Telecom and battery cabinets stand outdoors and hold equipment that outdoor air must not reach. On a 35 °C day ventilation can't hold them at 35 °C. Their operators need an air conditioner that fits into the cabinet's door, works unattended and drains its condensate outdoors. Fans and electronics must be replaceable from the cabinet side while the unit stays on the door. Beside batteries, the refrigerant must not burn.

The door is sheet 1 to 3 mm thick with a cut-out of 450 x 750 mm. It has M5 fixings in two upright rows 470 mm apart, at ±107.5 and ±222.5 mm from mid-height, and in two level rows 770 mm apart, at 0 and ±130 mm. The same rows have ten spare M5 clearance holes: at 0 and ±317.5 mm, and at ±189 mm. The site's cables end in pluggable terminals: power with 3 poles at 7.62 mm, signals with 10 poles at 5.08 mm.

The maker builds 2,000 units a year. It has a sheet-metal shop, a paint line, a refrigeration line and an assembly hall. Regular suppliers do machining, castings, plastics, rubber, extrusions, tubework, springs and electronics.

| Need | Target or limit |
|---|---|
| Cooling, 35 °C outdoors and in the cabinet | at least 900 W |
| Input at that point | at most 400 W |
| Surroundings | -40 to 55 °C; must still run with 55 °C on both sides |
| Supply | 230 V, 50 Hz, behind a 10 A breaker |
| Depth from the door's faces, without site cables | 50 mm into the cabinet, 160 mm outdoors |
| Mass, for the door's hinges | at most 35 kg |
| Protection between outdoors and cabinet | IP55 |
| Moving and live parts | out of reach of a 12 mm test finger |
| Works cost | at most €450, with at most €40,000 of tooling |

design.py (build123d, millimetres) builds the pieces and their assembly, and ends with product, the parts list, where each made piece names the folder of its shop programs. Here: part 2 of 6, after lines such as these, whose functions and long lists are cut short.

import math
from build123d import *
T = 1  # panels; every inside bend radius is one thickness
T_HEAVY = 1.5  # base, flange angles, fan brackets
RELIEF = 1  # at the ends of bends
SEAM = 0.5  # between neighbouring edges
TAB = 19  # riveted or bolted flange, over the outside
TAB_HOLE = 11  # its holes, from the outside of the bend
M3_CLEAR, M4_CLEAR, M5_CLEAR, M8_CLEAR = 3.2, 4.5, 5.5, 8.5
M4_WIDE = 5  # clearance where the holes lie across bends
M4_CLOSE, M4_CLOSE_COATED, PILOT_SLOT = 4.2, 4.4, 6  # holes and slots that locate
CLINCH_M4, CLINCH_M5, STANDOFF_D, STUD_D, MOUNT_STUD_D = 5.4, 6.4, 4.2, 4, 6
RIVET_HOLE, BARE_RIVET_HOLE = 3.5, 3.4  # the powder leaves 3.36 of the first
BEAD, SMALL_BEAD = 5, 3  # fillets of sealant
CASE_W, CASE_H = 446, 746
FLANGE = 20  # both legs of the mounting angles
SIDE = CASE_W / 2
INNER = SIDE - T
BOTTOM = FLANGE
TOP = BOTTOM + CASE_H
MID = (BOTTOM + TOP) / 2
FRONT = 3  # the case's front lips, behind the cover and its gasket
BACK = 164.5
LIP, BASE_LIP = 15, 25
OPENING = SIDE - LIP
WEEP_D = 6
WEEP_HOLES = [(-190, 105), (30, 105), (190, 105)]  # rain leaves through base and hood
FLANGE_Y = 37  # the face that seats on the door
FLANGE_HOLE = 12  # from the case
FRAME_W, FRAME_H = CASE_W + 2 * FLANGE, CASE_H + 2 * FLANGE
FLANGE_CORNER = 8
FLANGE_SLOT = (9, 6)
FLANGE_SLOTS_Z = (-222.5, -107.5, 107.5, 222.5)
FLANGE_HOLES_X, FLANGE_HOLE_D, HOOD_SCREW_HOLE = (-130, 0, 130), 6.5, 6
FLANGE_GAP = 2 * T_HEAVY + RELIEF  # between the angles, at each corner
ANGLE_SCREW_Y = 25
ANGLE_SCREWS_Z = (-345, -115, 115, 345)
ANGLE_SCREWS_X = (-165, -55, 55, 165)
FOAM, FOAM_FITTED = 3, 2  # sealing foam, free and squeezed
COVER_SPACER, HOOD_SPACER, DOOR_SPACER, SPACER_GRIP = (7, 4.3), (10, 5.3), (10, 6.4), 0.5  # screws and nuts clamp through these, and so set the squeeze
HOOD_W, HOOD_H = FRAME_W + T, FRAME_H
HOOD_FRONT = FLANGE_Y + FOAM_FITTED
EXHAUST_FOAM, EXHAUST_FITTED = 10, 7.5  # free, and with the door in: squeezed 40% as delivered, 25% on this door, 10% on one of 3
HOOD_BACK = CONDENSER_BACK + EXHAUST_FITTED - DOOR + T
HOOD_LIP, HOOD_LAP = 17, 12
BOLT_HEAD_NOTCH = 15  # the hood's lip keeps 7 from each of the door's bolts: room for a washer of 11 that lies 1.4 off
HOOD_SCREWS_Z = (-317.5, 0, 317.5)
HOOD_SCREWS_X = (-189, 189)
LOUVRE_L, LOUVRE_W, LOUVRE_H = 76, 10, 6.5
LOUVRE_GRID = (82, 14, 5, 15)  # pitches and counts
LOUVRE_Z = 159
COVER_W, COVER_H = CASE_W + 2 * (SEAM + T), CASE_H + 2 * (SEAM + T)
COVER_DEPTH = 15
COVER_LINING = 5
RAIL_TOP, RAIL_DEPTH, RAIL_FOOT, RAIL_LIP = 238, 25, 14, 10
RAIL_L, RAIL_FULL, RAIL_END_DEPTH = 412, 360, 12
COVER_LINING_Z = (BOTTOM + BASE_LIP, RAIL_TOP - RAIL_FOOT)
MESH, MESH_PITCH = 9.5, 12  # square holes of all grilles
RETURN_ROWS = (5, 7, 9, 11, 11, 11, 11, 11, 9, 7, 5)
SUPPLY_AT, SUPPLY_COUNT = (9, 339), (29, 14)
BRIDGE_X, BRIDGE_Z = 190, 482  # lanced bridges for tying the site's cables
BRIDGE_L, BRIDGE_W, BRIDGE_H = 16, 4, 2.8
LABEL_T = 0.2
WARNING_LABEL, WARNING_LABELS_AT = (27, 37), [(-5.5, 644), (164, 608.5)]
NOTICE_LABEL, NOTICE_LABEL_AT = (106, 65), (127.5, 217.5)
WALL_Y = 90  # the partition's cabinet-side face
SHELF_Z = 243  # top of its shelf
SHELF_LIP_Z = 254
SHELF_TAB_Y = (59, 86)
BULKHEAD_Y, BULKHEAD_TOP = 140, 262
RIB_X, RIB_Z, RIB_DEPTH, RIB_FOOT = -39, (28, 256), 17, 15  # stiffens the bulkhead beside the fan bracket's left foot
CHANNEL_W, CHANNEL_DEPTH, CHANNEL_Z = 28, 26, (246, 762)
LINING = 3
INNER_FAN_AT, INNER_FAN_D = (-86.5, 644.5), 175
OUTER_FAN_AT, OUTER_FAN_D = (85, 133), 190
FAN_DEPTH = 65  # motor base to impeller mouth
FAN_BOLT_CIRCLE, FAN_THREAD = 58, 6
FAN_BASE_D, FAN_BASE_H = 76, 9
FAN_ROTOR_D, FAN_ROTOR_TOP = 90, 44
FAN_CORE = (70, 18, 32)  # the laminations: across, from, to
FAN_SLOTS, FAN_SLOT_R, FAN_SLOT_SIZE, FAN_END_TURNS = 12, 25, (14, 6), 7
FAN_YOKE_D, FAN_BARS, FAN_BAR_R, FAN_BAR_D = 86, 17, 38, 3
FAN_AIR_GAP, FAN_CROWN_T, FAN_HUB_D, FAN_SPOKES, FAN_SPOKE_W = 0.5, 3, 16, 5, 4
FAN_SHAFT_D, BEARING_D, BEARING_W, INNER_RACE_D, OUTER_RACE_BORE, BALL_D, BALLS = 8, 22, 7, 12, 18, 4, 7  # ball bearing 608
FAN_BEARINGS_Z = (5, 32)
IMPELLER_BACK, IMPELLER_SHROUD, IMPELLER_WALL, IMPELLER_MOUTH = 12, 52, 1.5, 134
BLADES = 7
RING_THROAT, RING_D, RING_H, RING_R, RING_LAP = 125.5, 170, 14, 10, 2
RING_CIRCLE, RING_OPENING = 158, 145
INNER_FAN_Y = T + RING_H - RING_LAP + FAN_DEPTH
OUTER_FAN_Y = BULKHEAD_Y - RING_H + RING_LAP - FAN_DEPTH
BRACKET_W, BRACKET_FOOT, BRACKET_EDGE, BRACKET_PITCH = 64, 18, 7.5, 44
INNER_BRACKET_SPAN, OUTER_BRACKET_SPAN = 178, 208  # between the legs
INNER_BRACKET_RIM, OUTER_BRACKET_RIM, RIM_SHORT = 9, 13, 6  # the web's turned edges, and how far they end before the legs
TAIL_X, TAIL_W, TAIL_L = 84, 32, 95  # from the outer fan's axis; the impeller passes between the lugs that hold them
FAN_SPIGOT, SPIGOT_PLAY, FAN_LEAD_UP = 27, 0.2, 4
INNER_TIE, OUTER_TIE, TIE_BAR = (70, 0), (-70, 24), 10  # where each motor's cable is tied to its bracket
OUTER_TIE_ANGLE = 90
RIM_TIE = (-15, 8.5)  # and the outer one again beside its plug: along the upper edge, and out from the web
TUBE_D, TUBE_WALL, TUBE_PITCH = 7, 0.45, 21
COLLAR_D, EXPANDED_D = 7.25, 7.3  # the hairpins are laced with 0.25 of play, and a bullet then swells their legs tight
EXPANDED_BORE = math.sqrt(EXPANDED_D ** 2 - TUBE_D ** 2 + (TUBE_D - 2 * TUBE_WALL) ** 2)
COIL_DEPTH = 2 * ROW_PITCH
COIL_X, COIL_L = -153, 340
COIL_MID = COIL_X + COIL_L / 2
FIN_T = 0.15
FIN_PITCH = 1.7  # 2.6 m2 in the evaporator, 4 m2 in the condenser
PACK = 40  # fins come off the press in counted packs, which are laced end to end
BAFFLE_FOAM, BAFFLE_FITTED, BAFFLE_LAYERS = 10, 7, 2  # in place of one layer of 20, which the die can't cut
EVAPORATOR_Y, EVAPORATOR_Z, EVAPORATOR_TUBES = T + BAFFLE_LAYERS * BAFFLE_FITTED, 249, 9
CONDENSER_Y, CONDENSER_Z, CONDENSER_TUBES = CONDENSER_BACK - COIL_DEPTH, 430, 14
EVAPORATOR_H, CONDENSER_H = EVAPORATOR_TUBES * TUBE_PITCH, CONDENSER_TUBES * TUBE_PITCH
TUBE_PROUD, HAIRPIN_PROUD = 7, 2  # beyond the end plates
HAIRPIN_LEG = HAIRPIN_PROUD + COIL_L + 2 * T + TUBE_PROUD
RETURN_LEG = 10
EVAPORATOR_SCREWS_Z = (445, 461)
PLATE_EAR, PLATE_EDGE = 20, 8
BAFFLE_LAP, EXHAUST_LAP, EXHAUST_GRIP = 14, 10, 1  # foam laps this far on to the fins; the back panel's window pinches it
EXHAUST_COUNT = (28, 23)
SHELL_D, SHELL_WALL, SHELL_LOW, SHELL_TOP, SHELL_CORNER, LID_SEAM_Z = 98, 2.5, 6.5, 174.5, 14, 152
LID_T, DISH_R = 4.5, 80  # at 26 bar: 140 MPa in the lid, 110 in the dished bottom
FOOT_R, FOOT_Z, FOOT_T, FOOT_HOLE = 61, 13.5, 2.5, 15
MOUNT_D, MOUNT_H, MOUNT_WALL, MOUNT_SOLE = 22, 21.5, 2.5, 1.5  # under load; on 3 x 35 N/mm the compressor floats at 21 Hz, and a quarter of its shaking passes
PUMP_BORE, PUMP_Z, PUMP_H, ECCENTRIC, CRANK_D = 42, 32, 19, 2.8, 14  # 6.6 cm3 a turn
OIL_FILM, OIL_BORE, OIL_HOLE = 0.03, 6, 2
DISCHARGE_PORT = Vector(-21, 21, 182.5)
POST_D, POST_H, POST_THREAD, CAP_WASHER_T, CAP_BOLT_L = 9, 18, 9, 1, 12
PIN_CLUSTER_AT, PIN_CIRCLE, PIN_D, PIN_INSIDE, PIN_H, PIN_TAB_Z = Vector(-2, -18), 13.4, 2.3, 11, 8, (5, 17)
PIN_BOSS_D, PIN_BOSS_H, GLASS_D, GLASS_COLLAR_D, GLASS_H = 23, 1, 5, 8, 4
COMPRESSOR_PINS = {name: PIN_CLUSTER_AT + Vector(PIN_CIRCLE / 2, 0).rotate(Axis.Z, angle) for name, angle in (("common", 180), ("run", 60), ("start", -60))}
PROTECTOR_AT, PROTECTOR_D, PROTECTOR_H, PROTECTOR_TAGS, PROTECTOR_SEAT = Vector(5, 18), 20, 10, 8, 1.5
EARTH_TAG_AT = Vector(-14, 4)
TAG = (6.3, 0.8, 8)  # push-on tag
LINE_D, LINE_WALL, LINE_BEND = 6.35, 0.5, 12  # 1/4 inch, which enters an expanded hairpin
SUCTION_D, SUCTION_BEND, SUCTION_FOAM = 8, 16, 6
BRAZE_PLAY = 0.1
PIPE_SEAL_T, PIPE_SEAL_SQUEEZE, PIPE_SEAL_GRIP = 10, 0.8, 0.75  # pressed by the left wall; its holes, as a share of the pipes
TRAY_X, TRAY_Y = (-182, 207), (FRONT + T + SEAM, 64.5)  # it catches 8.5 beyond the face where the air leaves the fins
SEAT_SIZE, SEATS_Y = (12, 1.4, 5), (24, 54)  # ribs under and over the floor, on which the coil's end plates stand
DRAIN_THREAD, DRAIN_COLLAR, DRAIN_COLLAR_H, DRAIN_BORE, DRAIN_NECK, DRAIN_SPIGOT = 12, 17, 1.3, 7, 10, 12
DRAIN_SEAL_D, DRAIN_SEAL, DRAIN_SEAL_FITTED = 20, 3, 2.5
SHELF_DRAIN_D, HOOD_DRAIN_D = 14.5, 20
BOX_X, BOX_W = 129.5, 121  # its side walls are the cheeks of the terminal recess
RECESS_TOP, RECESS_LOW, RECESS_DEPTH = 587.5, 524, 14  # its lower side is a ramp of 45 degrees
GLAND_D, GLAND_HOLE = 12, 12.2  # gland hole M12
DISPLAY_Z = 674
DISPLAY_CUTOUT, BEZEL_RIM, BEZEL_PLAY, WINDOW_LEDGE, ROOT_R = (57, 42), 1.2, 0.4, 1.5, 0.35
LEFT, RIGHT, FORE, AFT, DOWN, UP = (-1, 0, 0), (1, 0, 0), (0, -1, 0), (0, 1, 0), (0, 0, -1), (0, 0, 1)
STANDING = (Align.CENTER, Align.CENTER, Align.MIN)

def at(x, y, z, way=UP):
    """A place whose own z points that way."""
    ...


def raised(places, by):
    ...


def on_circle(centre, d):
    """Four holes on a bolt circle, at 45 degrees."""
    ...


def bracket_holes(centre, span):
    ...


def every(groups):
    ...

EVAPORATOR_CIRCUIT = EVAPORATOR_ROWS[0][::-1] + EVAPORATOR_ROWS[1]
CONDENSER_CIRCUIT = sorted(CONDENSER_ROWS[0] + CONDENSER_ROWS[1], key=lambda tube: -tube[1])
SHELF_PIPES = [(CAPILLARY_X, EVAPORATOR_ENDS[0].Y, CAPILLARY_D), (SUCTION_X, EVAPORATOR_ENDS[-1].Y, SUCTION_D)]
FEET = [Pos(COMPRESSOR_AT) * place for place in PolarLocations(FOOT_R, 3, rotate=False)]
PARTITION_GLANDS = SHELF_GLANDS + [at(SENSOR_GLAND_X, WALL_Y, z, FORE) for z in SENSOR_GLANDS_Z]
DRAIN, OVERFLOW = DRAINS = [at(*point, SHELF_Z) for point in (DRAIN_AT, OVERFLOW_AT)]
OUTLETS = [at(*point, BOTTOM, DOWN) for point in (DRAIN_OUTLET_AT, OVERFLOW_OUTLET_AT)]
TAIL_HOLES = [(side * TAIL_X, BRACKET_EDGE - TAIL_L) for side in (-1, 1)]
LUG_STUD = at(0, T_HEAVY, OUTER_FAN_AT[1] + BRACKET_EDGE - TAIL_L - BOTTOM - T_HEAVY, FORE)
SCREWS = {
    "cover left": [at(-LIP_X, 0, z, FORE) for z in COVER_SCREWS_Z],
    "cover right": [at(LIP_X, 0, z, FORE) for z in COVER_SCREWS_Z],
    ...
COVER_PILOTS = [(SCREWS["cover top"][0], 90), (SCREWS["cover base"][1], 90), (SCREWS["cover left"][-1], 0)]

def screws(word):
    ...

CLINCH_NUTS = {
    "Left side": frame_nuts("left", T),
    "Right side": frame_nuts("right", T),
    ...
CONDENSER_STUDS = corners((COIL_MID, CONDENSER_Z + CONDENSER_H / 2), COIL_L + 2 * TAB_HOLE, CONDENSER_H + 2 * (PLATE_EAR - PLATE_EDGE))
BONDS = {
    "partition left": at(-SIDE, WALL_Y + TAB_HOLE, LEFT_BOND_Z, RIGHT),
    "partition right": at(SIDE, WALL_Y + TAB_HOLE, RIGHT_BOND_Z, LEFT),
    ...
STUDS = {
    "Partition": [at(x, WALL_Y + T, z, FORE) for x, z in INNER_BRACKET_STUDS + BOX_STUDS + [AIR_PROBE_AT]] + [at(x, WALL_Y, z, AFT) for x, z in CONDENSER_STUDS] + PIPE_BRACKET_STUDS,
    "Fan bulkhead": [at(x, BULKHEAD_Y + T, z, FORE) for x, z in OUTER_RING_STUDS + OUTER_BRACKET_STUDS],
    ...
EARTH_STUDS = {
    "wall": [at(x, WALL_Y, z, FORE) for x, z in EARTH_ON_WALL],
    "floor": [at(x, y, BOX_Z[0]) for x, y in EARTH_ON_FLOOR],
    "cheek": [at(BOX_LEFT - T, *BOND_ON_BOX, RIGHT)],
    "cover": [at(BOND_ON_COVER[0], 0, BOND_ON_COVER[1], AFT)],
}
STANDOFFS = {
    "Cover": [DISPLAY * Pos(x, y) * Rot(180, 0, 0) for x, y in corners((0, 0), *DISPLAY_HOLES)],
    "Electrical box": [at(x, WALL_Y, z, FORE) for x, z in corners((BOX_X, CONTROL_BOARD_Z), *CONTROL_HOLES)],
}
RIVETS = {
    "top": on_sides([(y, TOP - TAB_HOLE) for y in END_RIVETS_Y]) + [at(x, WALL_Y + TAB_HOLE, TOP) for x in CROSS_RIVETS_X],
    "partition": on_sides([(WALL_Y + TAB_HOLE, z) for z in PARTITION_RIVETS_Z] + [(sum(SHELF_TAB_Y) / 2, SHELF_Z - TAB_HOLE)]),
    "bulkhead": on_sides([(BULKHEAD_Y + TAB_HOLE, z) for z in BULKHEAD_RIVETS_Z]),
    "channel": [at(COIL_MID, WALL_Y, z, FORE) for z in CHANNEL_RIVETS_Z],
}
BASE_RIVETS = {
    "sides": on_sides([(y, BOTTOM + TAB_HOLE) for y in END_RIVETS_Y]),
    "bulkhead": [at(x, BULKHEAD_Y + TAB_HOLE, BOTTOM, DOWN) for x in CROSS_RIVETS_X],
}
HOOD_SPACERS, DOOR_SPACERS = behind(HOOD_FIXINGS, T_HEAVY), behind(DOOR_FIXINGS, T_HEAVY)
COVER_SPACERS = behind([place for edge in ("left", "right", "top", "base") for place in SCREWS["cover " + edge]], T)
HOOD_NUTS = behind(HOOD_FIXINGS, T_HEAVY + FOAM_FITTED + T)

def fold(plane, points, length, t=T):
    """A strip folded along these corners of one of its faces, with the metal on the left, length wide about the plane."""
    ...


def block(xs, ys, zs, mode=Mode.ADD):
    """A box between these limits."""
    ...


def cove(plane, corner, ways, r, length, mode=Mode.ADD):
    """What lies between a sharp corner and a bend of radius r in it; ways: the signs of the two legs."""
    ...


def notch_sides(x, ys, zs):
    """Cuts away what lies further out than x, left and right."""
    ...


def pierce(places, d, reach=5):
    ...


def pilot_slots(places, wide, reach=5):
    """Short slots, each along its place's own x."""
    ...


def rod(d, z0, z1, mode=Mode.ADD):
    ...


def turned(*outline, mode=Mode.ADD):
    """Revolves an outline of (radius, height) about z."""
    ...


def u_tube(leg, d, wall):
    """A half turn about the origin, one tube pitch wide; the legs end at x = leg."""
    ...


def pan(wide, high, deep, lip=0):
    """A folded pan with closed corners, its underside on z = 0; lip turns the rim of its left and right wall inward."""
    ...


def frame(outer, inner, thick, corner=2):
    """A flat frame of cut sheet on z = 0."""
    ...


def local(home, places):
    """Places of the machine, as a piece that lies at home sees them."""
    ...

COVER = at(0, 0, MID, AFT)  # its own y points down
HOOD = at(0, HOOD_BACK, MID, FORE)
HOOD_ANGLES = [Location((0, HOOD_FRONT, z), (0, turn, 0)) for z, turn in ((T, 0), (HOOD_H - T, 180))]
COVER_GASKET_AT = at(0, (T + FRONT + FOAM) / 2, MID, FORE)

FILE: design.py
FLANGE_GASKET_AT = at(0, (FLANGE_Y + HOOD_FRONT + FOAM) / 2, MID, FORE)


def on_cover(x, z):
    return x, MID - z


def mesh_cells(centre, rows):
    """The middles of a grille's holes, from the number of holes in each row."""
    return [(centre[0] + (i - (count - 1) / 2) * MESH_PITCH, centre[1] + (k - (len(rows) - 1) / 2) * MESH_PITCH) for k, count in enumerate(rows) for i in range(count)]


SUPPLY_CELLS = mesh_cells(SUPPLY_AT, [SUPPLY_COUNT[0]] * SUPPLY_COUNT[1])
RETURN_CELLS = mesh_cells(INNER_FAN_AT, RETURN_ROWS)
EXHAUST_CELLS = mesh_cells((COIL_MID, CONDENSER_Z + CONDENSER_H / 2 - MID), [EXHAUST_COUNT[0]] * EXHAUST_COUNT[1])


def perforate(cells):
    punch = Box(MESH, MESH, 4 * T, mode=Mode.PRIVATE)
    with Locations(*cells):
        add(punch, mode=Mode.SUBTRACT, clean=False)


def cover_pan():
    with BuildPart() as plain:
        pan(COVER_W, COVER_H, COVER_DEPTH)
        locating = SCREWS["cover ring"] + [place for place, _ in COVER_PILOTS]
        pierce(local(COVER, [place for place in screws("cover") if place not in locating]), M4_WIDE)
        pierce(local(COVER, SCREWS["cover ring"]), M4_CLOSE_COATED)
        pierce(local(COVER, STANDOFFS["Cover"]), STANDOFF_D)
        pierce(local(COVER, EARTH_STUDS["cover"]), STUD_D)
        with Locations(on_cover(BOX_X, DISPLAY_Z)):
            Box(*DISPLAY_CUTOUT, 4 * T, mode=Mode.SUBTRACT)
        with Locations(on_cover(BOX_X, (RECESS_TOP + RECESS_LOW) / 2)):
            Box(BOX_W, RECESS_TOP - RECESS_LOW, 4 * T, mode=Mode.SUBTRACT)
    return plain.part


def make_cover():
    plain = cover_pan()
    with BuildPart() as cover:
        add(plain)
        pilot_slots(local(COVER, [place * Rot(0, 0, angle) for place, angle in COVER_PILOTS]), M4_CLOSE_COATED)
        for lift, mode in ((0, Mode.ADD), (T, Mode.SUBTRACT)):  # tie bridges
            with BuildSketch(Plane.XZ.offset(BRIDGE_Z - MID)):
                with Locations((-BRIDGE_X, lift), (BRIDGE_X, lift)):
                    Trapezoid(BRIDGE_L, BRIDGE_H, 45, rotation=180, align=(Align.CENTER, Align.MIN))
            extrude(amount=BRIDGE_W / 2, both=True, mode=mode)
        perforate([on_cover(*cell) for cell in SUPPLY_CELLS + RETURN_CELLS])
    return cover.part


def make_cover_rail():
    rear = T + RAIL_DEPTH
    with BuildPart() as rail:  # holds the cover to the gasket's cross bar within 0.25; its ends clear the capillary
        fold(Plane.YZ, [(rear, RAIL_TOP - RAIL_LIP), (rear, RAIL_TOP), (T, RAIL_TOP), (T, RAIL_TOP - RAIL_FOOT)], RAIL_L)
        notch_sides(RAIL_FULL / 2, (T + RAIL_END_DEPTH, rear), (BOTTOM, RAIL_TOP))
    return rail.part


def louvre():
    """The room that the louvre tool sweeps, below z = 0, open toward -y."""
    with BuildPart() as wedge:
        with BuildSketch(Plane.XZ):
            Trapezoid(LOUVRE_L, LOUVRE_H, 45, rotation=180, align=(Align.CENTER, Align.MIN))
        extrude(amount=LOUVRE_W / 2, both=True)
        split(bisect_by=Plane((0, LOUVRE_W / 2, 0), z_dir=(0, -LOUVRE_H, LOUVRE_W)))
    return wedge.part


def hood_pan():
    with BuildPart() as plain:
        pan(HOOD_W, HOOD_H, HOOD_BACK - HOOD_FRONT, HOOD_LIP)
        pierce(local(HOOD, HOOD_NUTS), CLINCH_M5)
        pierce(local(HOOD, [at(x, y, 0) for x, y in WEEP_HOLES]), WEEP_D)
        pierce(local(HOOD, raised(OUTLETS, BOTTOM)), HOOD_DRAIN_D)
    return plain.part


def make_hood():
    plain, wedge = hood_pan(), louvre()
    with BuildPart() as hood:
        add(plain)
        with BuildSketch(*[Plane.XZ.offset(z) for z in FLANGE_SLOTS_Z]), Locations((0, HOOD_BACK - HOOD_FRONT)):  # notches in both lips, up to the bend line
            Trapezoid(HOOD_W, 2 * T, 45, rotation=180, align=(Align.CENTER, Align.MIN))
        extrude(amount=BOLT_HEAD_NOTCH / 2, both=True, mode=Mode.SUBTRACT)
        for lift, mode in ((0, Mode.ADD), (T, Mode.SUBTRACT)):
            with Locations((0, LOUVRE_Z - MID, lift)), GridLocations(*LOUVRE_GRID):
                add(wedge, mode=mode)
        perforate(EXHAUST_CELLS)
    return hood.part


def make_hood_angle():
    with BuildPart() as angle:  # the hood's upper and lower lip: the brake can't fold all four on one pan
        fold(Plane.YZ, [(0, HOOD_LIP - T), (0, 0), (HOOD_LAP, 0)], HOOD_W - 2 * (HOOD_LIP + SEAM))
        pierce(local(HOOD_ANGLES[0], HOOD_NUTS), CLINCH_M5)
        with Locations(*[(x, 0) for x in FLANGE_HOLES_X]):
            Box(BOLT_HEAD_NOTCH, 2 * (2 * T + RELIEF), HOOD_LIP, align=STANDING, mode=Mode.SUBTRACT)
    return angle.part


def flange_angle(length, screws_at):
    """Along x, with the face that lies on the case on z = 0 and the face that seats on the door on y = 0."""
    fold(Plane.YZ, [(-FLANGE, 0), (0, 0), (0, FLANGE)], length, T_HEAVY)
    pierce([at(x, ANGLE_SCREW_Y - FLANGE_Y, 0) for x in screws_at], M4_WIDE)


def make_side_flange():
    with BuildPart() as angle:
        flange_angle(CASE_H, ANGLE_SCREWS_Z)
        pierce([at(x, 0, FLANGE_HOLE, FORE) for x in HOOD_SCREWS_Z], HOOD_SCREW_HOLE)
        with BuildSketch(Plane.XZ):
            with Locations(*[(x, FLANGE_HOLE) for x in FLANGE_SLOTS_Z]):
                SlotOverall(*FLANGE_SLOT, rotation=90)
        extrude(amount=T_HEAVY, mode=Mode.SUBTRACT)
    return angle.part


def make_end_flange():
    ear = FLANGE - FLANGE_GAP
    with BuildPart() as angle:
        with BuildSketch(Plane.XZ) as face:  # its ears fill the corners of the frame
            with Locations((0, FLANGE - ear / 2)):
                Rectangle(FRAME_W, ear)
            fillet(face.vertices().group_by(Axis.Y)[-1], FLANGE_CORNER)
        extrude(amount=T_HEAVY)
        flange_angle(CASE_W, ANGLE_SCREWS_X)
        pierce([at(x, 0, FLANGE_HOLE, FORE) for x in HOOD_SCREWS_X], HOOD_SCREW_HOLE)
        pierce([at(x, 0, FLANGE_HOLE, FORE) for x in FLANGE_HOLES_X], FLANGE_HOLE_D)
    return angle.part


def make_flange_gasket():
    with BuildPart() as gasket:
        frame((FRAME_W, FRAME_H), None, FOAM, FLANGE_CORNER)
        Box(COVER_W, COVER_H, 2 * FOAM, mode=Mode.SUBTRACT)
        pierce(local(FLANGE_GASKET_AT, HOOD_SPACERS), HOOD_SPACER[0] - SPACER_GRIP)
        pierce(local(FLANGE_GASKET_AT, DOOR_SPACERS), DOOR_SPACER[0] - SPACER_GRIP)
    return gasket.part


def make_cover_gasket():
    with BuildPart() as gasket:  # its cross bar parts the outdoor side from the cabinet side
        frame((CASE_W - 2 * SEAM, CASE_H - 2 * SEAM), None, FOAM)
        for low, high in ((BOTTOM + BASE_LIP, SHELF_Z), (SHELF_LIP_Z, TOP - LIP)):
            block((-OPENING, OPENING), (low - MID, high - MID), (0, FOAM), Mode.SUBTRACT)
        pierce(local(COVER_GASKET_AT, COVER_SPACERS), COVER_SPACER[0] - SPACER_GRIP)
    return gasket.part


def make_cover_lining():
    with BuildPart() as lining:  # keeps the compressor's heat and noise out of the cabinet
        frame((2 * OPENING - 6, COVER_LINING_Z[1] - COVER_LINING_Z[0] - 6), None, COVER_LINING)
    return lining.part


def make_warning_label():
    with BuildPart() as label:
        frame(WARNING_LABEL, None, LABEL_T)
    return label.part


def make_notice_label():
    with BuildPart() as label:
        frame(NOTICE_LABEL, None, LABEL_T, 3)
    return label.part


# ================================================================ case
def case_side(name, side):
    with BuildPart() as wall:
        fold(Plane.XY.offset(MID), [(side * x, y) for x, y in ((OPENING, FRONT), (SIDE, FRONT), (SIDE, BACK), (OPENING, BACK))][::side], CASE_H)
        pierce(CLINCH_NUTS[name], CLINCH_M4)
        pierce(STUDS[name], STUD_D)
        pierce(every(RIVETS) + BASE_RIVETS["sides"], RIVET_HOLE)
    return wall.part


def make_right_side():
    return case_side("Right side", 1)


def make_left_side():
    return case_side("Left side", -1)


def case_end(z, rise, front_lip, t):
    """Top or base: lips between those of the sides, and end tabs inside the side walls."""
    lips = [(FRONT, z + rise * front_lip), (FRONT, z), (BACK, z), (BACK, z + rise * LIP)]
    tabs = [(-INNER, z + rise * TAB), (-INNER, z), (INNER, z), (INNER, z + rise * TAB)]
    fold(Plane.YZ, lips[::rise], 2 * (OPENING - SEAM), t)
    fold(Plane.XZ.offset(-(FRONT + BACK) / 2), tabs[::rise], BACK - FRONT - 4 * t - 2 * RELIEF, t)


def make_top_panel():
    with BuildPart() as top:
        case_end(TOP, -1, LIP, T)
        pierce(CLINCH_NUTS["Top panel"], CLINCH_M4)
        pierce(STUDS["Top panel"], STUD_D)
        pierce(RIVETS["top"], RIVET_HOLE)
    return top.part


def make_base_pan():
    with BuildPart() as base:
        case_end(BOTTOM, 1, BASE_LIP, T_HEAVY)
        pierce(CLINCH_NUTS["Base pan"], CLINCH_M4)
        pierce(every(BASE_RIVETS), RIVET_HOLE)
        pierce(FEET, MOUNT_STUD_D)
        pierce([at(x, y, BOTTOM) for x, y in WEEP_HOLES], WEEP_D)
        pierce(OUTLETS, DRAIN_THREAD + SEAM)
        pierce([BONDS["base"]], M5_CLEAR)
    return base.part


def side_tabs(y, low, high):
    """Tabs folded back from an upright sheet whose front lies at y."""
    fold(Plane.XY.offset((low + high) / 2), [(-INNER, y + TAB), (-INNER, y), (INNER, y), (INNER, y + TAB)], high - low)


TAB_ROOT = INNER - 2 * T - SEAM


def make_partition():
    under, rear, tabs_from = SHELF_Z - T, WALL_Y + T, SHELF_Z + 8
    with BuildPart() as partition:
        fold(Plane.YZ, [(FRONT, SHELF_LIP_Z), (FRONT, under), (rear, under), (rear, TOP - 2 * T), (WALL_Y + TAB, TOP - 2 * T)], 2 * INNER)
        notch_sides(OPENING - SEAM, (0, FRONT + 2 * T + RELIEF), (under, SHELF_LIP_Z))
        notch_sides(TAB_ROOT, (WALL_Y, BACK), (tabs_from - RELIEF, TOP))
        notch_sides(TAB_ROOT, (SHELF_TAB_Y[0] - RELIEF, SHELF_TAB_Y[1] + RELIEF), (under, SHELF_Z))
        side_tabs(WALL_Y, tabs_from, TOP - TAB - SEAM)
        fold(Plane.XZ.offset(-sum(SHELF_TAB_Y) / 2), [(INNER, SHELF_Z - TAB), (INNER, SHELF_Z), (-INNER, SHELF_Z), (-INNER, SHELF_Z - TAB)], SHELF_TAB_Y[1] - SHELF_TAB_Y[0])
        with BuildSketch(Plane.XY.offset(under)):  # the capillary and the suction line come in from the side
            for x, y, d in SHELF_PIPES:
                SlotCenterPoint((-SIDE, y), (x, y), d + 4)
        extrude(amount=T, mode=Mode.SUBTRACT)
        pierce(RIVETS["partition"] + RIVETS["top"] + RIVETS["channel"], BARE_RIVET_HOLE, 3)
        pierce([stud for tab, stud in BONDS.items() if "partition" in tab], M5_CLEAR)
        pierce(CLINCH_NUTS["Partition"], CLINCH_M4)
        pierce(STUDS["Partition"], STUD_D)
        pierce(PARTITION_GLANDS, GLAND_HOLE)
        pierce(DRAINS, SHELF_DRAIN_D)
    return partition.part


CHANNEL = Pos(COIL_MID, WALL_Y + T, sum(CHANNEL_Z) / 2)


def make_partition_channel():
    half = CHANNEL_W / 2
    with BuildPart() as channel:  # behind the inner fan's right foot, from the shelf's bend to the top's; the origin is the middle of its back
        fold(Plane.XY, [(-half, CHANNEL_DEPTH), (-half, 0), (half, 0), (half, CHANNEL_DEPTH)], CHANNEL_Z[1] - CHANNEL_Z[0])
        pierce(local(CHANNEL, RIVETS["channel"]), BARE_RIVET_HOLE)
    return channel.part


def make_fan_bulkhead():
    foot = BOTTOM + T_HEAVY
    with BuildPart() as bulkhead:  # behind it lies the intake room that all the louvres feed
        fold(Plane.YZ, [(BACK - T, BULKHEAD_TOP + LIP), (BACK - T, BULKHEAD_TOP), (BULKHEAD_Y, BULKHEAD_TOP), (BULKHEAD_Y, foot), (BULKHEAD_Y + TAB, foot)], 2 * TAB_ROOT)
        notch_sides(OPENING - SEAM, (BACK - 2 * T - RELIEF, BACK), (BULKHEAD_TOP - T, TOP))
        notch_sides(INNER - 2 * T_HEAVY - SEAM, (BULKHEAD_Y, BACK), (BOTTOM, BOTTOM + TAB + SEAM))
        side_tabs(BULKHEAD_Y, BOTTOM + TAB + SEAM, BULKHEAD_TOP - 2 * T - RELIEF)
        pierce([at(OUTER_FAN_AT[0], BULKHEAD_Y, OUTER_FAN_AT[1], FORE)], RING_OPENING)
        pierce(STUDS["Fan bulkhead"], STUD_D)
        pierce(CLINCH_NUTS["Fan bulkhead"], CLINCH_M4)
        pierce(RIVETS["bulkhead"] + BASE_RIVETS["bulkhead"], RIVET_HOLE)
        pierce([BONDS["bulkhead"]], M5_CLEAR)
    return bulkhead.part


def make_bulkhead_rib():
    with BuildPart() as rib:  # the origin is the middle of its heel
        fold(Plane.XY, [(0, -RIB_DEPTH), (0, 0), (-RIB_FOOT, 0)], RIB_Z[1] - RIB_Z[0])
    return rib.part


EXHAUST_FRAME = (COIL_L + 2 * (TAB - T), CONDENSER_H)


def make_back_panel():
    with BuildPart() as panel:
        with BuildSketch(Plane.XZ.offset(-BACK - T)):
            with Locations((0, (BULKHEAD_TOP + TOP) / 2)):
                RectangleRounded(CASE_W, TOP - BULKHEAD_TOP, 2)
            with Locations((COIL_MID, CONDENSER_Z + CONDENSER_H / 2)):
                RectangleRounded(*[size - 2 * EXHAUST_GRIP for size in EXHAUST_FRAME], 2, mode=Mode.SUBTRACT)
        extrude(amount=T)
        pierce(screws("back"), M4_WIDE)
    return panel.part


def make_exhaust_seal():
    with BuildPart() as seal:  # from the condenser through the back panel to the hood, so that hot air can't get back to the intake
        frame(EXHAUST_FRAME, (COIL_L, CONDENSER_H - 2 * EXHAUST_LAP), EXHAUST_FOAM)
    return seal.part


PARTITION_LININGS = [at(COIL_MID + side * (COIL_L + CHANNEL_W) / 4, WALL_Y + T + LINING, (SHELF_LIP_Z + TOP - TAB) / 2, FORE) for side in (-1, 1)]
SHELF_LINING_AT = at(sum(TRAY_X) / 2, sum(TRAY_Y) / 2 + LINING, SHELF_Z - T - LINING)


def make_partition_lining():
    with BuildPart() as lining:  # one die serves both sides of the channel
        frame(((COIL_L - CHANNEL_W) / 2 - 2, TOP - TAB - SHELF_LIP_Z), None, LINING)
        pierce([nut for place in PARTITION_LININGS for nut in local(place, CLINCH_NUTS["Partition"])], 10)
    return lining.part


def make_shelf_lining():
    wide, deep = DRAIN_SEAL_D + 4, TRAY_Y[1] - TRAY_Y[0]
    with BuildPart() as lining:  # under the cold tray, so that the shelf doesn't sweat on to the compressor
        frame((TRAY_X[1] - TRAY_X[0], deep), None, LINING)
        with Locations(*local(SHELF_LINING_AT, [DRAIN])):
            block((-wide / 2, wide / 2), (-wide / 2, deep), (-T - LINING, 0), Mode.SUBTRACT)
        fillet(lining.edges(Select.LAST).filter_by(Axis.Z), 4)
    return lining.part


# A fillet round the partition, in three lengths, shuts its seams and bend reliefs against the weather.
def upright_bead(side, low, high):
    """Between the partition and a side wall."""
    with BuildSketch(Plane.XY.offset(low), mode=Mode.PRIVATE) as section:
        Polygon((side * INNER, WALL_Y), (side * (INNER - BEAD), WALL_Y), (side * INNER, WALL_Y - BEAD), align=None)
    extrude(section.sketch, amount=high - low, dir=UP)


def shelf_bead(side, start):
    """Between the shelf and a side wall, and in their front corner."""
    x, front = side * INNER, FRONT + T
    with BuildSketch(Plane.XZ.offset(-start), mode=Mode.PRIVATE) as section:
        Polygon((x, SHELF_Z), (x - side * BEAD, SHELF_Z), (x, SHELF_Z + BEAD), align=None)
    extrude(section.sketch, amount=WALL_Y - start, dir=AFT)
    block((x, side * (OPENING - SEAM)), (front, front + T + RELIEF), (SHELF_Z, SHELF_LIP_Z))
    block((side * OPENING, side * (OPENING - SEAM)), (FRONT, front), (SHELF_Z, SHELF_LIP_Z))
    cove(Plane.XY.offset(SHELF_Z), (x, front), (-side, 1), T, SHELF_LIP_Z - SHELF_Z, Mode.SUBTRACT)
    cove(Plane.YZ.offset(-INNER), (WALL_Y, SHELF_Z), (-1, 1), T, 2 * INNER, Mode.SUBTRACT)


def make_right_sealant():
    with BuildPart() as bead:  # laid and inspected on the empty chassis, before tray and evaporator hide this corner
        upright_bead(1, SHELF_Z, TOP - TAB)
        shelf_bead(1, FRONT + T)
    return bead.part


def make_seam_sealant():
    front = FRONT + T
    with BuildPart() as bead:  # laid from the open left side, whose wall is then riveted on while it is wet
        upright_bead(-1, SHELF_Z, TOP - TAB)
        shelf_bead(-1, SHELF_TAB_Y[0] - 2)
        (_, right), (near, far) = PIPE_SEAL
        round_seal = SHELF_Z, SHELF_Z + PIPE_SEAL_T
        block((-OPENING, TRAY_X[0]), (front, near), round_seal)
        block((right, TRAY_X[0]), (near, far), round_seal)
        block((-INNER, TRAY_X[0]), (far, far + BEAD), (SHELF_Z, SHELF_Z + BEAD))
        with BuildSketch(Plane.XZ.offset(-near)):  # between the pipe seal and the left wall
            Polygon((-INNER, round_seal[1]), (SMALL_BEAD - INNER, round_seal[1]), (-INNER, round_seal[1] + SMALL_BEAD), align=None)
        extrude(amount=far - near, dir=AFT)
        block((-INNER, SMALL_BEAD - INNER), (far, far + SMALL_BEAD), (SHELF_Z, round_seal[1] + SMALL_BEAD))
        block(TRAY_X, (front, TRAY_Y[0]), (SHELF_Z, SHELF_LIP_Z))  # between the tray and the shelf's lip
        for x, y, d in SHELF_PIPES:  # the slits of the pipe seal
            block((x + d / 2, right), (y - SEAM / 2, y + SEAM / 2), round_seal)
        cove(Plane.YZ.offset(SEAM - OPENING), (front, SHELF_Z), (1, 1), T, 2 * (OPENING - SEAM), Mode.SUBTRACT)
    return bead.part


def make_top_sealant():
    ceiling = TOP - T
    with BuildPart() as bead:  # joins the two sides' beads, before fan and box go in
        for side in (-1, 1):
            upright_bead(side, TOP - TAB, ceiling)
        with BuildSketch(Plane.YZ):
            Polygon((WALL_Y, ceiling), (WALL_Y - BEAD, ceiling), (WALL_Y, ceiling - BEAD), align=None)
        extrude(amount=INNER, both=True)
        notch_sides(INNER - T, (0, WALL_Y), (TOP - TAB, TOP))
        for side in (-1, 1):
            cove(Plane.XZ, (side * (INNER - T), ceiling), (-side, -1), T, -WALL_Y, Mode.SUBTRACT)
    return bead.part


FLANGE_HEEL = FLANGE_Y - 2 * T_HEAVY


def make_base_sealant():
    front, floor, relief = FRONT + T_HEAVY, BOTTOM + T_HEAVY, FRONT + 2 * T_HEAVY + RELIEF
    with BuildPart() as bead:  # the base's front corners lie inside the cabinet: this keeps the rain on the base from running out there
        with BuildSketch(Plane.YZ):
            Polygon((front, floor), (front + BEAD, floor), (front, floor + BEAD), align=None)
        extrude(amount=OPENING, both=True)
        cove(Plane.YZ.offset(-OPENING), (front, floor), (1, 1), T_HEAVY, 2 * OPENING, Mode.SUBTRACT)
        for side in (-1, 1):
            block((side * INNER, side * OPENING), (FRONT + T, relief), (BOTTOM, BOTTOM + BASE_LIP))
            block((side * OPENING, side * (OPENING - SEAM)), (FRONT, relief), (BOTTOM, BOTTOM + BASE_LIP))
            cove(Plane.XY.offset(BOTTOM), (side * INNER, FRONT + T), (-side, 1), T, BASE_LIP, Mode.SUBTRACT)
            with BuildSketch(Plane.XZ.offset(-relief)):  # over the lap of the end tab, as far as the bulkhead
                Polygon(*[(side * (INNER - x), BOTTOM + TAB + z) for x, z in ((0, BEAD), (0, 0), (T_HEAVY, 0), (T_HEAVY, -SMALL_BEAD), (SMALL_BEAD, 0))], align=None)
            extrude(amount=BULKHEAD_Y - relief, dir=AFT)
            cove(Plane.XZ.offset(-relief), (side * INNER, BOTTOM), (-side, 1), 2 * T_HEAVY, relief - FLANGE_HEEL)  # and under it, up to the flange's sealant
    return bead.part


def make_flange_sealant():
    with BuildPart() as bead:  # round the case behind the flange, and back along the seams of top and base
        block((-COVER_W / 2, COVER_W / 2), (FLANGE_HEEL, HOOD_FRONT), (MID - COVER_H / 2, MID + COVER_H / 2))
        block((-SIDE, SIDE), (FLANGE_HEEL, HOOD_FRONT), (BOTTOM, TOP), Mode.SUBTRACT)
        pierce([at(side * (SIDE + 2 * T_HEAVY), FLANGE_HEEL, MID) for side in (-1, 1)], 4 * T_HEAVY, CASE_H / 2)
        pierce([at(0, FLANGE_HEEL, z, RIGHT) for z in (BOTTOM - 2 * T_HEAVY, TOP + 2 * T_HEAVY)], 4 * T_HEAVY, SIDE)
        for side in (-1, 1):
            for z, rise, t in ((BOTTOM, 1, T_HEAVY), (TOP, -1, T)):
                cove(Plane.XZ.offset(-FLANGE_HEEL), (side * INNER, z), (-side, rise), 2 * t, FLANGE_HEEL + 2 * t + RELIEF - BACK)
                block((side * SIDE, side * FRAME_W / 2), (FLANGE_Y - T_HEAVY, FLANGE_Y), (z, z - rise * FLANGE_GAP))  # struck off flush in the corner's gap, where it backs the gasket
    return bead.part


# ================================================================ fans
def fan_bracket(span, rise, tie, angle=0):
    """A hat, with its feet on z = 0 and the top of its web at rise. The left foot's close holes and the motor's spigot centre the fan."""
    half, web = span / 2, rise - T_HEAVY
    feet = [at(x, y, 0) for x, y in bracket_holes((0, 0), span)]
    fold(Plane.XZ, [(-half - BRACKET_FOOT, 0), (-half, 0), (-half, web), (half, web), (half, 0), (half + BRACKET_FOOT, 0)], BRACKET_W, T_HEAVY)
    pierce(feet[:2], M4_CLOSE)
    pilot_slots(feet[2:], M4_CLOSE)
    pierce([at(x, y, rise) for x, y in on_circle((0, 0), FAN_BOLT_CIRCLE)], M4_CLEAR)
    with Locations(Location((*tie, rise), (0, 0, angle))):
        pierce([Pos(0, side * TIE_BAR / 2) for side in (-1, 1)], M4_CLEAR)
    pierce([at(0, 0, rise)], FAN_SPIGOT + SPIGOT_PLAY)


RIM_EDGE = BRACKET_W / 2 + 2 * T_HEAVY + RELIEF


def bracket_rim(side, face, way, high, length):
    """Turns an edge of the web up or down; face: the height of the web's side that lies outside the bend."""
    edge = side * RIM_EDGE
    fold(Plane.YZ, [(side * BRACKET_W / 2, face), (edge, face), (edge, face + way * high)][::side * way], length, T_HEAVY)


def make_inner_fan_bracket():
    rise = WALL_Y - INNER_FAN_Y
    with BuildPart() as bracket:
        fan_bracket(INNER_BRACKET_SPAN, rise, INNER_TIE)
        for side in (-1, 1):
            bracket_rim(side, rise, -1, INNER_BRACKET_RIM, INNER_BRACKET_SPAN - 2 * RIM_SHORT)
    return bracket.part


def make_outer_fan_bracket():
    web = BULKHEAD_Y - OUTER_FAN_Y
    with BuildPart() as bracket:
        fan_bracket(OUTER_BRACKET_SPAN, web + T_HEAVY, OUTER_TIE, OUTER_TIE_ANGLE)
        bracket_rim(1, web, 1, OUTER_BRACKET_RIM, OUTER_BRACKET_SPAN - 2 * RIM_SHORT)
        bracket_rim(-1, web, 1, OUTER_BRACKET_RIM, 2 * TAIL_X - TAIL_W - 2 * T_HEAVY)
        pierce([at(RIM_TIE[0], RIM_EDGE, web + RIM_TIE[1], AFT)], M4_CLEAR)
        with BuildSketch(Plane.XY.offset(web)) as tails:  # bolted to the base, they stop the legs from swaying
            with Locations(*[(x, -TAIL_L) for x, _ in TAIL_HOLES]):
                Rectangle(TAIL_W, TAIL_L - BRACKET_W / 2, align=(Align.CENTER, Align.MIN))
            fillet(tails.vertices().group_by(Axis.Y)[0], BRACKET_EDGE)
            with Locations(*TAIL_HOLES):
                Circle(FLANGE_HOLE_D / 2, mode=Mode.SUBTRACT)
        extrude(amount=T_HEAVY)
    return bracket.part

def make_fan_lug():
    with BuildPart() as lug:  # the origin is the middle of its heel, on the base
        fold(Plane.YZ, [(0, LUG_STUD.position.Z + BRACKET_EDGE), (0, 0), (TAB, 0)], TAIL_W, T_HEAVY)
        pierce([LUG_STUD], STUD_D)
        fillet(lug.edges().filter_by(Axis.Y).group_by(Axis.Z)[-1], BRACKET_EDGE)
    return lug.part


def core_slots(low, top, r, count, size, mode):
    """The slots of a motor's core, or the copper that fills them."""
    with BuildSketch(Plane.XY.offset(low), mode=Mode.PRIVATE) as slots:
        with PolarLocations(r, count):
            SlotOverall(*size)
    extrude(slots.sketch, amount=top - low, mode=mode)


def make_fan_stator():
    lower, upper = FAN_BEARINGS_Z
    with BuildPart() as stator:
        rod(FAN_BASE_D, 0, FAN_BASE_H)
        rod(FAN_SPIGOT, -2, upper + BEARING_W)  # spigot and bearing tube
        rod(*FAN_CORE)
        core_slots(*FAN_CORE[1:], FAN_SLOT_R, FAN_SLOTS, FAN_SLOT_SIZE, Mode.SUBTRACT)
        rod(BEARING_D, 0, lower + BEARING_W, Mode.SUBTRACT)
        rod(OUTER_RACE_BORE, lower, upper, Mode.SUBTRACT)
        rod(BEARING_D, upper, FAN_ROTOR_TOP, Mode.SUBTRACT)
        with Locations(*on_circle((0, 0), FAN_BOLT_CIRCLE)):
            rod(4, 0, FAN_THREAD + 1, Mode.SUBTRACT)
    return stator.part


def make_fan_winding():
    _, low, top = FAN_CORE
    with BuildPart() as winding:
        with BuildSketch(Plane.XZ):  # end turns, each side of the laminations
            with Locations((FAN_SLOT_R, (low + top) / 2)):
                RectangleRounded(FAN_SLOT_SIZE[0] + 2, top - low + 2 * FAN_END_TURNS, FAN_END_TURNS - 1)
        revolve(axis=Axis.Z)
        rod(*FAN_CORE, Mode.SUBTRACT)
        core_slots(low, top, FAN_SLOT_R, FAN_SLOTS, FAN_SLOT_SIZE, Mode.ADD)
    return winding.part


BALL_R = (INNER_RACE_D + OUTER_RACE_BORE) / 4


def make_fan_bearing():
    with BuildPart() as bearing:  # outer ring, balls and shields as one
        rod(BEARING_D, 0, BEARING_W)
        rod(OUTER_RACE_BORE, 0.5, BEARING_W - 0.5, Mode.SUBTRACT)
        rod(INNER_RACE_D + 0.5, 0, BEARING_W, Mode.SUBTRACT)
        with Locations((0, 0, BEARING_W / 2)), PolarLocations(BALL_R, BALLS):
            Sphere(BALL_D / 2, rotation=(0, 0, 180))
    return bearing.part


def make_fan_bearing_race():
    with BuildPart() as race:
        rod(INNER_RACE_D, 0, BEARING_W)
        rod(FAN_SHAFT_D, 0, BEARING_W, Mode.SUBTRACT)
        with Locations((0, 0, BEARING_W / 2)):
            Torus(BALL_R, BALL_D / 2 + OIL_FILM, mode=Mode.SUBTRACT)
    return race.part


def make_fan_shaft():
    with BuildPart() as shaft:
        rod(FAN_SHAFT_D, 2, FAN_ROTOR_TOP)
        rod(INNER_RACE_D, FAN_BEARINGS_Z[0] - 0.8, FAN_BEARINGS_Z[0])  # circlip
    return shaft.part


def make_fan_rotor_core():
    d, low, top = FAN_CORE
    with BuildPart() as core:
        with BuildSketch(Plane.XY.offset(low)):
            Circle(FAN_YOKE_D / 2)
            Circle(d / 2 + FAN_AIR_GAP, mode=Mode.SUBTRACT)
            with PolarLocations(FAN_BAR_R, FAN_BARS):
                Circle(FAN_BAR_D / 2, mode=Mode.SUBTRACT)
        extrude(amount=top - low)
    return core.part


def fan_rotor(vented):
    """Bell, bars and end rings are cast as one round the laminations."""
    core = make_fan_rotor_core()
    r, bore, low, crown = FAN_ROTOR_D / 2, FAN_CORE[0] / 2 + FAN_AIR_GAP, FAN_BASE_H + 1.5, FAN_ROTOR_TOP - FAN_CROWN_T
    with BuildPart() as rotor:
        turned((bore, low), (r, low), (r, FAN_ROTOR_TOP - 2), (r - 2, FAN_ROTOR_TOP), (0, FAN_ROTOR_TOP), (0, crown), (bore, crown))
        add(core, mode=Mode.SUBTRACT)
        rod(INNER_RACE_D, FAN_BEARINGS_Z[1] + BEARING_W, crown)
        rod(FAN_SHAFT_D, 0, FAN_ROTOR_TOP, Mode.SUBTRACT)
        if vented:
            with BuildSketch(Plane.XY.offset(crown)) as vents:
                Circle(bore - 1)
                Circle(FAN_HUB_D / 2, mode=Mode.SUBTRACT)
                with PolarLocations(bore / 2, FAN_SPOKES):
                    Rectangle(bore, FAN_SPOKE_W, mode=Mode.SUBTRACT)
                fillet(vents.vertices(), 2)
            extrude(amount=FAN_CROWN_T, mode=Mode.SUBTRACT)
    return rotor.part


def make_inner_fan_rotor():
    return fan_rotor(vented=True)


def make_outer_fan_rotor():
    return fan_rotor(vented=False)  # shut against the rain


def impeller(d):
    r, mouth, flare = d / 2, IMPELLER_MOUTH / 2, 8
    with BuildPart() as wheel:
        with BuildSketch(Plane.XY.offset(IMPELLER_BACK), mode=Mode.PRIVATE) as blade:  # swept back for clockwise running, seen from the inlet
            with BuildLine():
                root, tip = Vector(56, 0), Vector(r - 1, 0).rotate(Axis.Z, 42)
                back_root, back_tip = root.rotate(Axis.Z, 3.5), tip.rotate(Axis.Z, 2)
                RadiusArc(root, tip, -r)
                Line(tip, back_tip)
                RadiusArc(back_tip, back_root, r)
                Line(back_root, root)
            make_face()
        with BuildSketch(Plane.XY.offset(IMPELLER_BACK)):
            with PolarLocations(0, BLADES):
                add(blade.sketch_local)
        extrude(amount=IMPELLER_SHROUD + 1 - IMPELLER_BACK)
        rod(d, IMPELLER_BACK, IMPELLER_BACK + 2)
        rod(FAN_ROTOR_D + 4, IMPELLER_BACK, IMPELLER_BACK + 22)
        rod(FAN_ROTOR_D, 0, FAN_DEPTH, Mode.SUBTRACT)
        with BuildSketch(Plane.XZ):  # shroud
            with BuildLine():
                inside = FilletPolyline((r, IMPELLER_SHROUD), (mouth - IMPELLER_WALL, IMPELLER_SHROUD), (mouth - IMPELLER_WALL, FAN_DEPTH), radius=flare + IMPELLER_WALL)
                outside = FilletPolyline((r, IMPELLER_SHROUD + IMPELLER_WALL), (mouth, IMPELLER_SHROUD + IMPELLER_WALL), (mouth, FAN_DEPTH), radius=flare)
                Line(inside @ 0, outside @ 0)
                Line(inside @ 1, outside @ 1)
            make_face()
        revolve(axis=Axis.Z)
    return wheel.part


def make_inner_impeller():
    return impeller(INNER_FAN_D)


def make_outer_impeller():
    return impeller(OUTER_FAN_D)


def make_inlet_ring():
    throat, rim = RING_THROAT / 2, RING_D / 2
    with BuildPart() as ring:
        with BuildSketch(Plane.XZ):
            with BuildLine():
                air = FilletPolyline((rim, 0), (throat, 0), (throat, RING_H), radius=RING_R + T)
                rear = FilletPolyline((rim, T), (throat + T, T), (throat + T, RING_H), radius=RING_R)
                Line(air @ 0, rear @ 0)
                Line(air @ 1, rear @ 1)
            make_face()
        revolve(axis=Axis.Z)
        pierce([at(x, y, 0) for x, y in on_circle((0, 0), RING_CIRCLE)], M4_CLEAR)
    return ring.part


# ================================================================ coils
def fin_pack(high, tubes):
    """Plate fins stacked along z; each collar reaches the next fin."""
    with BuildPart() as pack:
        fin = Box(COIL_DEPTH, high, FIN_T, align=Align.MIN, mode=Mode.PRIVATE)
        collars, bore = [Cylinder(r, PACK * FIN_PITCH, align=STANDING, mode=Mode.PRIVATE) for r in (COLLAR_D / 2 + FIN_T, COLLAR_D / 2)]
        with Locations(*[(0, 0, k * FIN_PITCH) for k in range(PACK)]):
            add(fin, clean=False)
        with Locations(*tubes):
            add(collars, clean=False)
            add(bore, mode=Mode.SUBTRACT, clean=False)
    return pack.part


def make_evaporator_fins():
    return fin_pack(EVAPORATOR_H, EVAPORATOR_CIRCUIT)


def make_condenser_fins():
    return fin_pack(CONDENSER_H, CONDENSER_CIRCUIT)


def hairpin_blank():
    with BuildPart() as blank:
        u_tube(-HAIRPIN_LEG, TUBE_D, TUBE_WALL)
    return blank.part


def make_hairpin():
    blank = hairpin_blank()
    with BuildPart() as hairpin:  # as expanded in the coil
        add(blank)
        with Locations(*[at(0, side * TUBE_PITCH / 2, 0, LEFT) for side in (-1, 1)]):
            rod(EXPANDED_D, HAIRPIN_PROUD / 2, HAIRPIN_LEG)
            rod(TUBE_D - 2 * TUBE_WALL, 0, HAIRPIN_LEG, Mode.SUBTRACT)
            rod(EXPANDED_BORE, HAIRPIN_PROUD, HAIRPIN_LEG, Mode.SUBTRACT)
    return hairpin.part


def make_return_bend():
    with BuildPart() as bend:  # of the next smaller tube, in place of belled hairpin ends
        u_tube(RETURN_LEG, LINE_D, LINE_WALL)
    return bend.part


def make_evaporator_right_plate():
    """Its origin is the lower front corner of the last fin. It stands in the tray and is screwed to the partition."""
    wall, low, top = WALL_Y - EVAPORATOR_Y, SHELF_LIP_Z + RELIEF - EVAPORATOR_Z, EVAPORATOR_SCREWS_Z[-1] + PLATE_EDGE - EVAPORATOR_Z
    with BuildPart() as plate:
        fold(Plane.XY.offset((low + top) / 2), [(T - TAB, wall - T), (0, wall - T), (0, 0), (TAB, 0)], top - low)
        block((0, TAB), (0, 2 * T + RELIEF), (EVAPORATOR_H, top), Mode.SUBTRACT)
        block((0, T), (2 * T + RELIEF, TRAY_Y[1] - 3 * T - EVAPORATOR_Y), (SHELF_Z + SEAT_SIZE[2] - EVAPORATOR_Z, low))
        pierce([at(0, y, z, RIGHT) for y, z in EVAPORATOR_CIRCUIT], COLLAR_D)
        pierce([at(T - TAB_HOLE, wall, z - EVAPORATOR_Z, FORE) for z in EVAPORATOR_SCREWS_Z], M5_CLEAR)
    return plate.part


def make_evaporator_left_plate():
    right = make_evaporator_right_plate()
    with BuildPart() as plate:
        mirror(right, about=Plane.YZ)
    return plate.part


def make_condenser_right_plate():
    """Its origin is the lower front corner of the last fin. It holds the coil off the partition and guides the air."""
    wall = WALL_Y + T - CONDENSER_Y
    with BuildPart() as plate:
        fold(Plane.XY.offset(CONDENSER_H / 2), [(TAB, COIL_DEPTH), (0, COIL_DEPTH), (0, wall), (TAB, wall)], CONDENSER_H + 2 * PLATE_EAR)
        for ear in ((-PLATE_EAR, 0), (CONDENSER_H, CONDENSER_H + PLATE_EAR)):
            block((0, TAB), (0, COIL_DEPTH), ear, Mode.SUBTRACT)
        pierce([at(0, y, z, RIGHT) for y, z in CONDENSER_CIRCUIT], COLLAR_D)
        pierce([at(TAB_HOLE, wall, z - CONDENSER_Z, FORE) for _, z in CONDENSER_STUDS[:2]], M5_CLEAR)
    return plate.part


def make_condenser_left_plate():
    right = make_condenser_right_plate()
    with BuildPart() as plate:
        mirror(right, about=Plane.YZ)
    return plate.part


def make_evaporator_baffle():
    high = EVAPORATOR_Z + EVAPORATOR_H - SHELF_LIP_Z - SEAM
    with BuildPart() as baffle:  # foam between coil and cover, open toward the tray; the origin lies between its feet
        block((-COIL_L / 2 - TAB, COIL_L / 2 + TAB), (0, high), (0, BAFFLE_FOAM))
        block((-COIL_L / 2, COIL_L / 2), (0, high - BAFFLE_LAP), (0, BAFFLE_FOAM), Mode.SUBTRACT)
        fillet(baffle.edges().filter_by(Axis.Z), 2)
    return baffle.part


def make_evaporator_top_pad():
    with BuildPart() as pad:  # shuts the top of the fins
        frame((COIL_L - 2 * SEAM, COIL_DEPTH), None, LINING)
    return pad.part


# ================================================================ compressor
def can(d, low, top, corner, mode=Mode.ADD):
    with BuildSketch(Plane.XZ, mode=Mode.PRIVATE) as section:
        with Locations((0, low)):
            Rectangle(d / 2, top - low, align=Align.MIN)
        fillet(section.vertices().group_by(Axis.X)[-1], corner)
    revolve(section.sketch, Axis.Z, mode=mode)


def shell_room(wall, lid, mode):
    """The shell's outside, or within these walls its room: dished below, and above flat for the terminals."""
    r, low, top, dish = SHELL_D / 2 - wall, SHELL_LOW + wall, SHELL_TOP - lid, DISH_R - wall
    rim = (r, low + dish - math.sqrt(dish ** 2 - r ** 2))
    with BuildSketch(Plane.XZ, mode=Mode.PRIVATE) as section:
        with BuildLine():
            Polyline((0, low), (0, top), (r, top), rim)
            RadiusArc(rim, (0, low), dish)
        make_face()
        fillet(section.vertices().sort_by_distance(rim)[0], SHELL_CORNER - wall)
        fillet(section.vertices().sort_by_distance((r, top))[0], SHELL_CORNER)
    revolve(section.sketch, Axis.Z, mode=mode)


def make_compressor_shell():
    with BuildPart() as shell:
        shell_room(0, 0, Mode.ADD)
        can(SHELL_D + 3, LID_SEAM_Z - 2, LID_SEAM_Z + 2, 1.4)  # the lid's weld
        with BuildSketch(Plane.XY.offset(FOOT_Z)):
            with PolarLocations(FOOT_R / 2, 3):
                SlotCenterToCenter(FOOT_R, MOUNT_D + 1)
            with PolarLocations(FOOT_R, 3):
                Circle(FOOT_HOLE / 2, mode=Mode.SUBTRACT)
        extrude(amount=FOOT_T)
        shell_room(SHELL_WALL, LID_T, Mode.SUBTRACT)
        with Locations(at(-SHELL_D / 2 + 2, 0, PUMP_Z + PUMP_H / 2, LEFT)):  # suction port
            rod(15, 0, 6)
            rod(SUCTION_D, -2, 6, Mode.SUBTRACT)
        with Locations((DISCHARGE_PORT.X, DISCHARGE_PORT.Y)):
            rod(LINE_D + 2, SHELL_TOP, DISCHARGE_PORT.Z)
            rod(LINE_D + BRAZE_PLAY, SHELL_TOP - 2 * LID_T, DISCHARGE_PORT.Z, Mode.SUBTRACT)
        with Locations((0, 0, SHELL_TOP)):
            with Locations(PIN_CLUSTER_AT):  # the terminal's steel body, welded in
                rod(PIN_BOSS_D, -LID_T - PIN_BOSS_H, PIN_BOSS_H)
            pierce([Pos(point) for point in COMPRESSOR_PINS.values()], GLASS_D, 2 * LID_T)
            with Locations(PROTECTOR_AT):
                rod(PROTECTOR_D + 2, 0, PROTECTOR_SEAT)
                rod(PROTECTOR_D + SEAM, 0, PROTECTOR_SEAT, Mode.SUBTRACT)
            with Locations(EARTH_TAG_AT):
                Box(*TAG, align=STANDING)
            rod(POST_D, 0, POST_H)  # takes the cap's bolt, and sets the squeeze of its gasket
            rod(5, POST_H - POST_THREAD - 2, POST_H, Mode.SUBTRACT)
    return shell.part


def make_compressor_pin():
    low, top = PIN_TAB_Z
    with BuildPart() as pin:  # with a welded push-on tab 6.3 x 0.8
        rod(PIN_D, -PIN_INSIDE, PIN_H)
        with Locations((0, 0, low)):
            Box(*TAG[:2], top - low, align=STANDING)
        chamfer(pin.edges().filter_by(Axis.Y).group_by(Axis.Z)[-1], TAG[1])
    return pin.part


def make_pin_insulator():
    with BuildPart() as insulator:  # a bead of glass fused round each pin
        rod(GLASS_D, -LID_T - PIN_BOSS_H, PIN_BOSS_H)
        rod(GLASS_COLLAR_D, PIN_BOSS_H, GLASS_H)
        rod(PIN_D, -PIN_INSIDE, PIN_H, Mode.SUBTRACT)
    return insulator.part
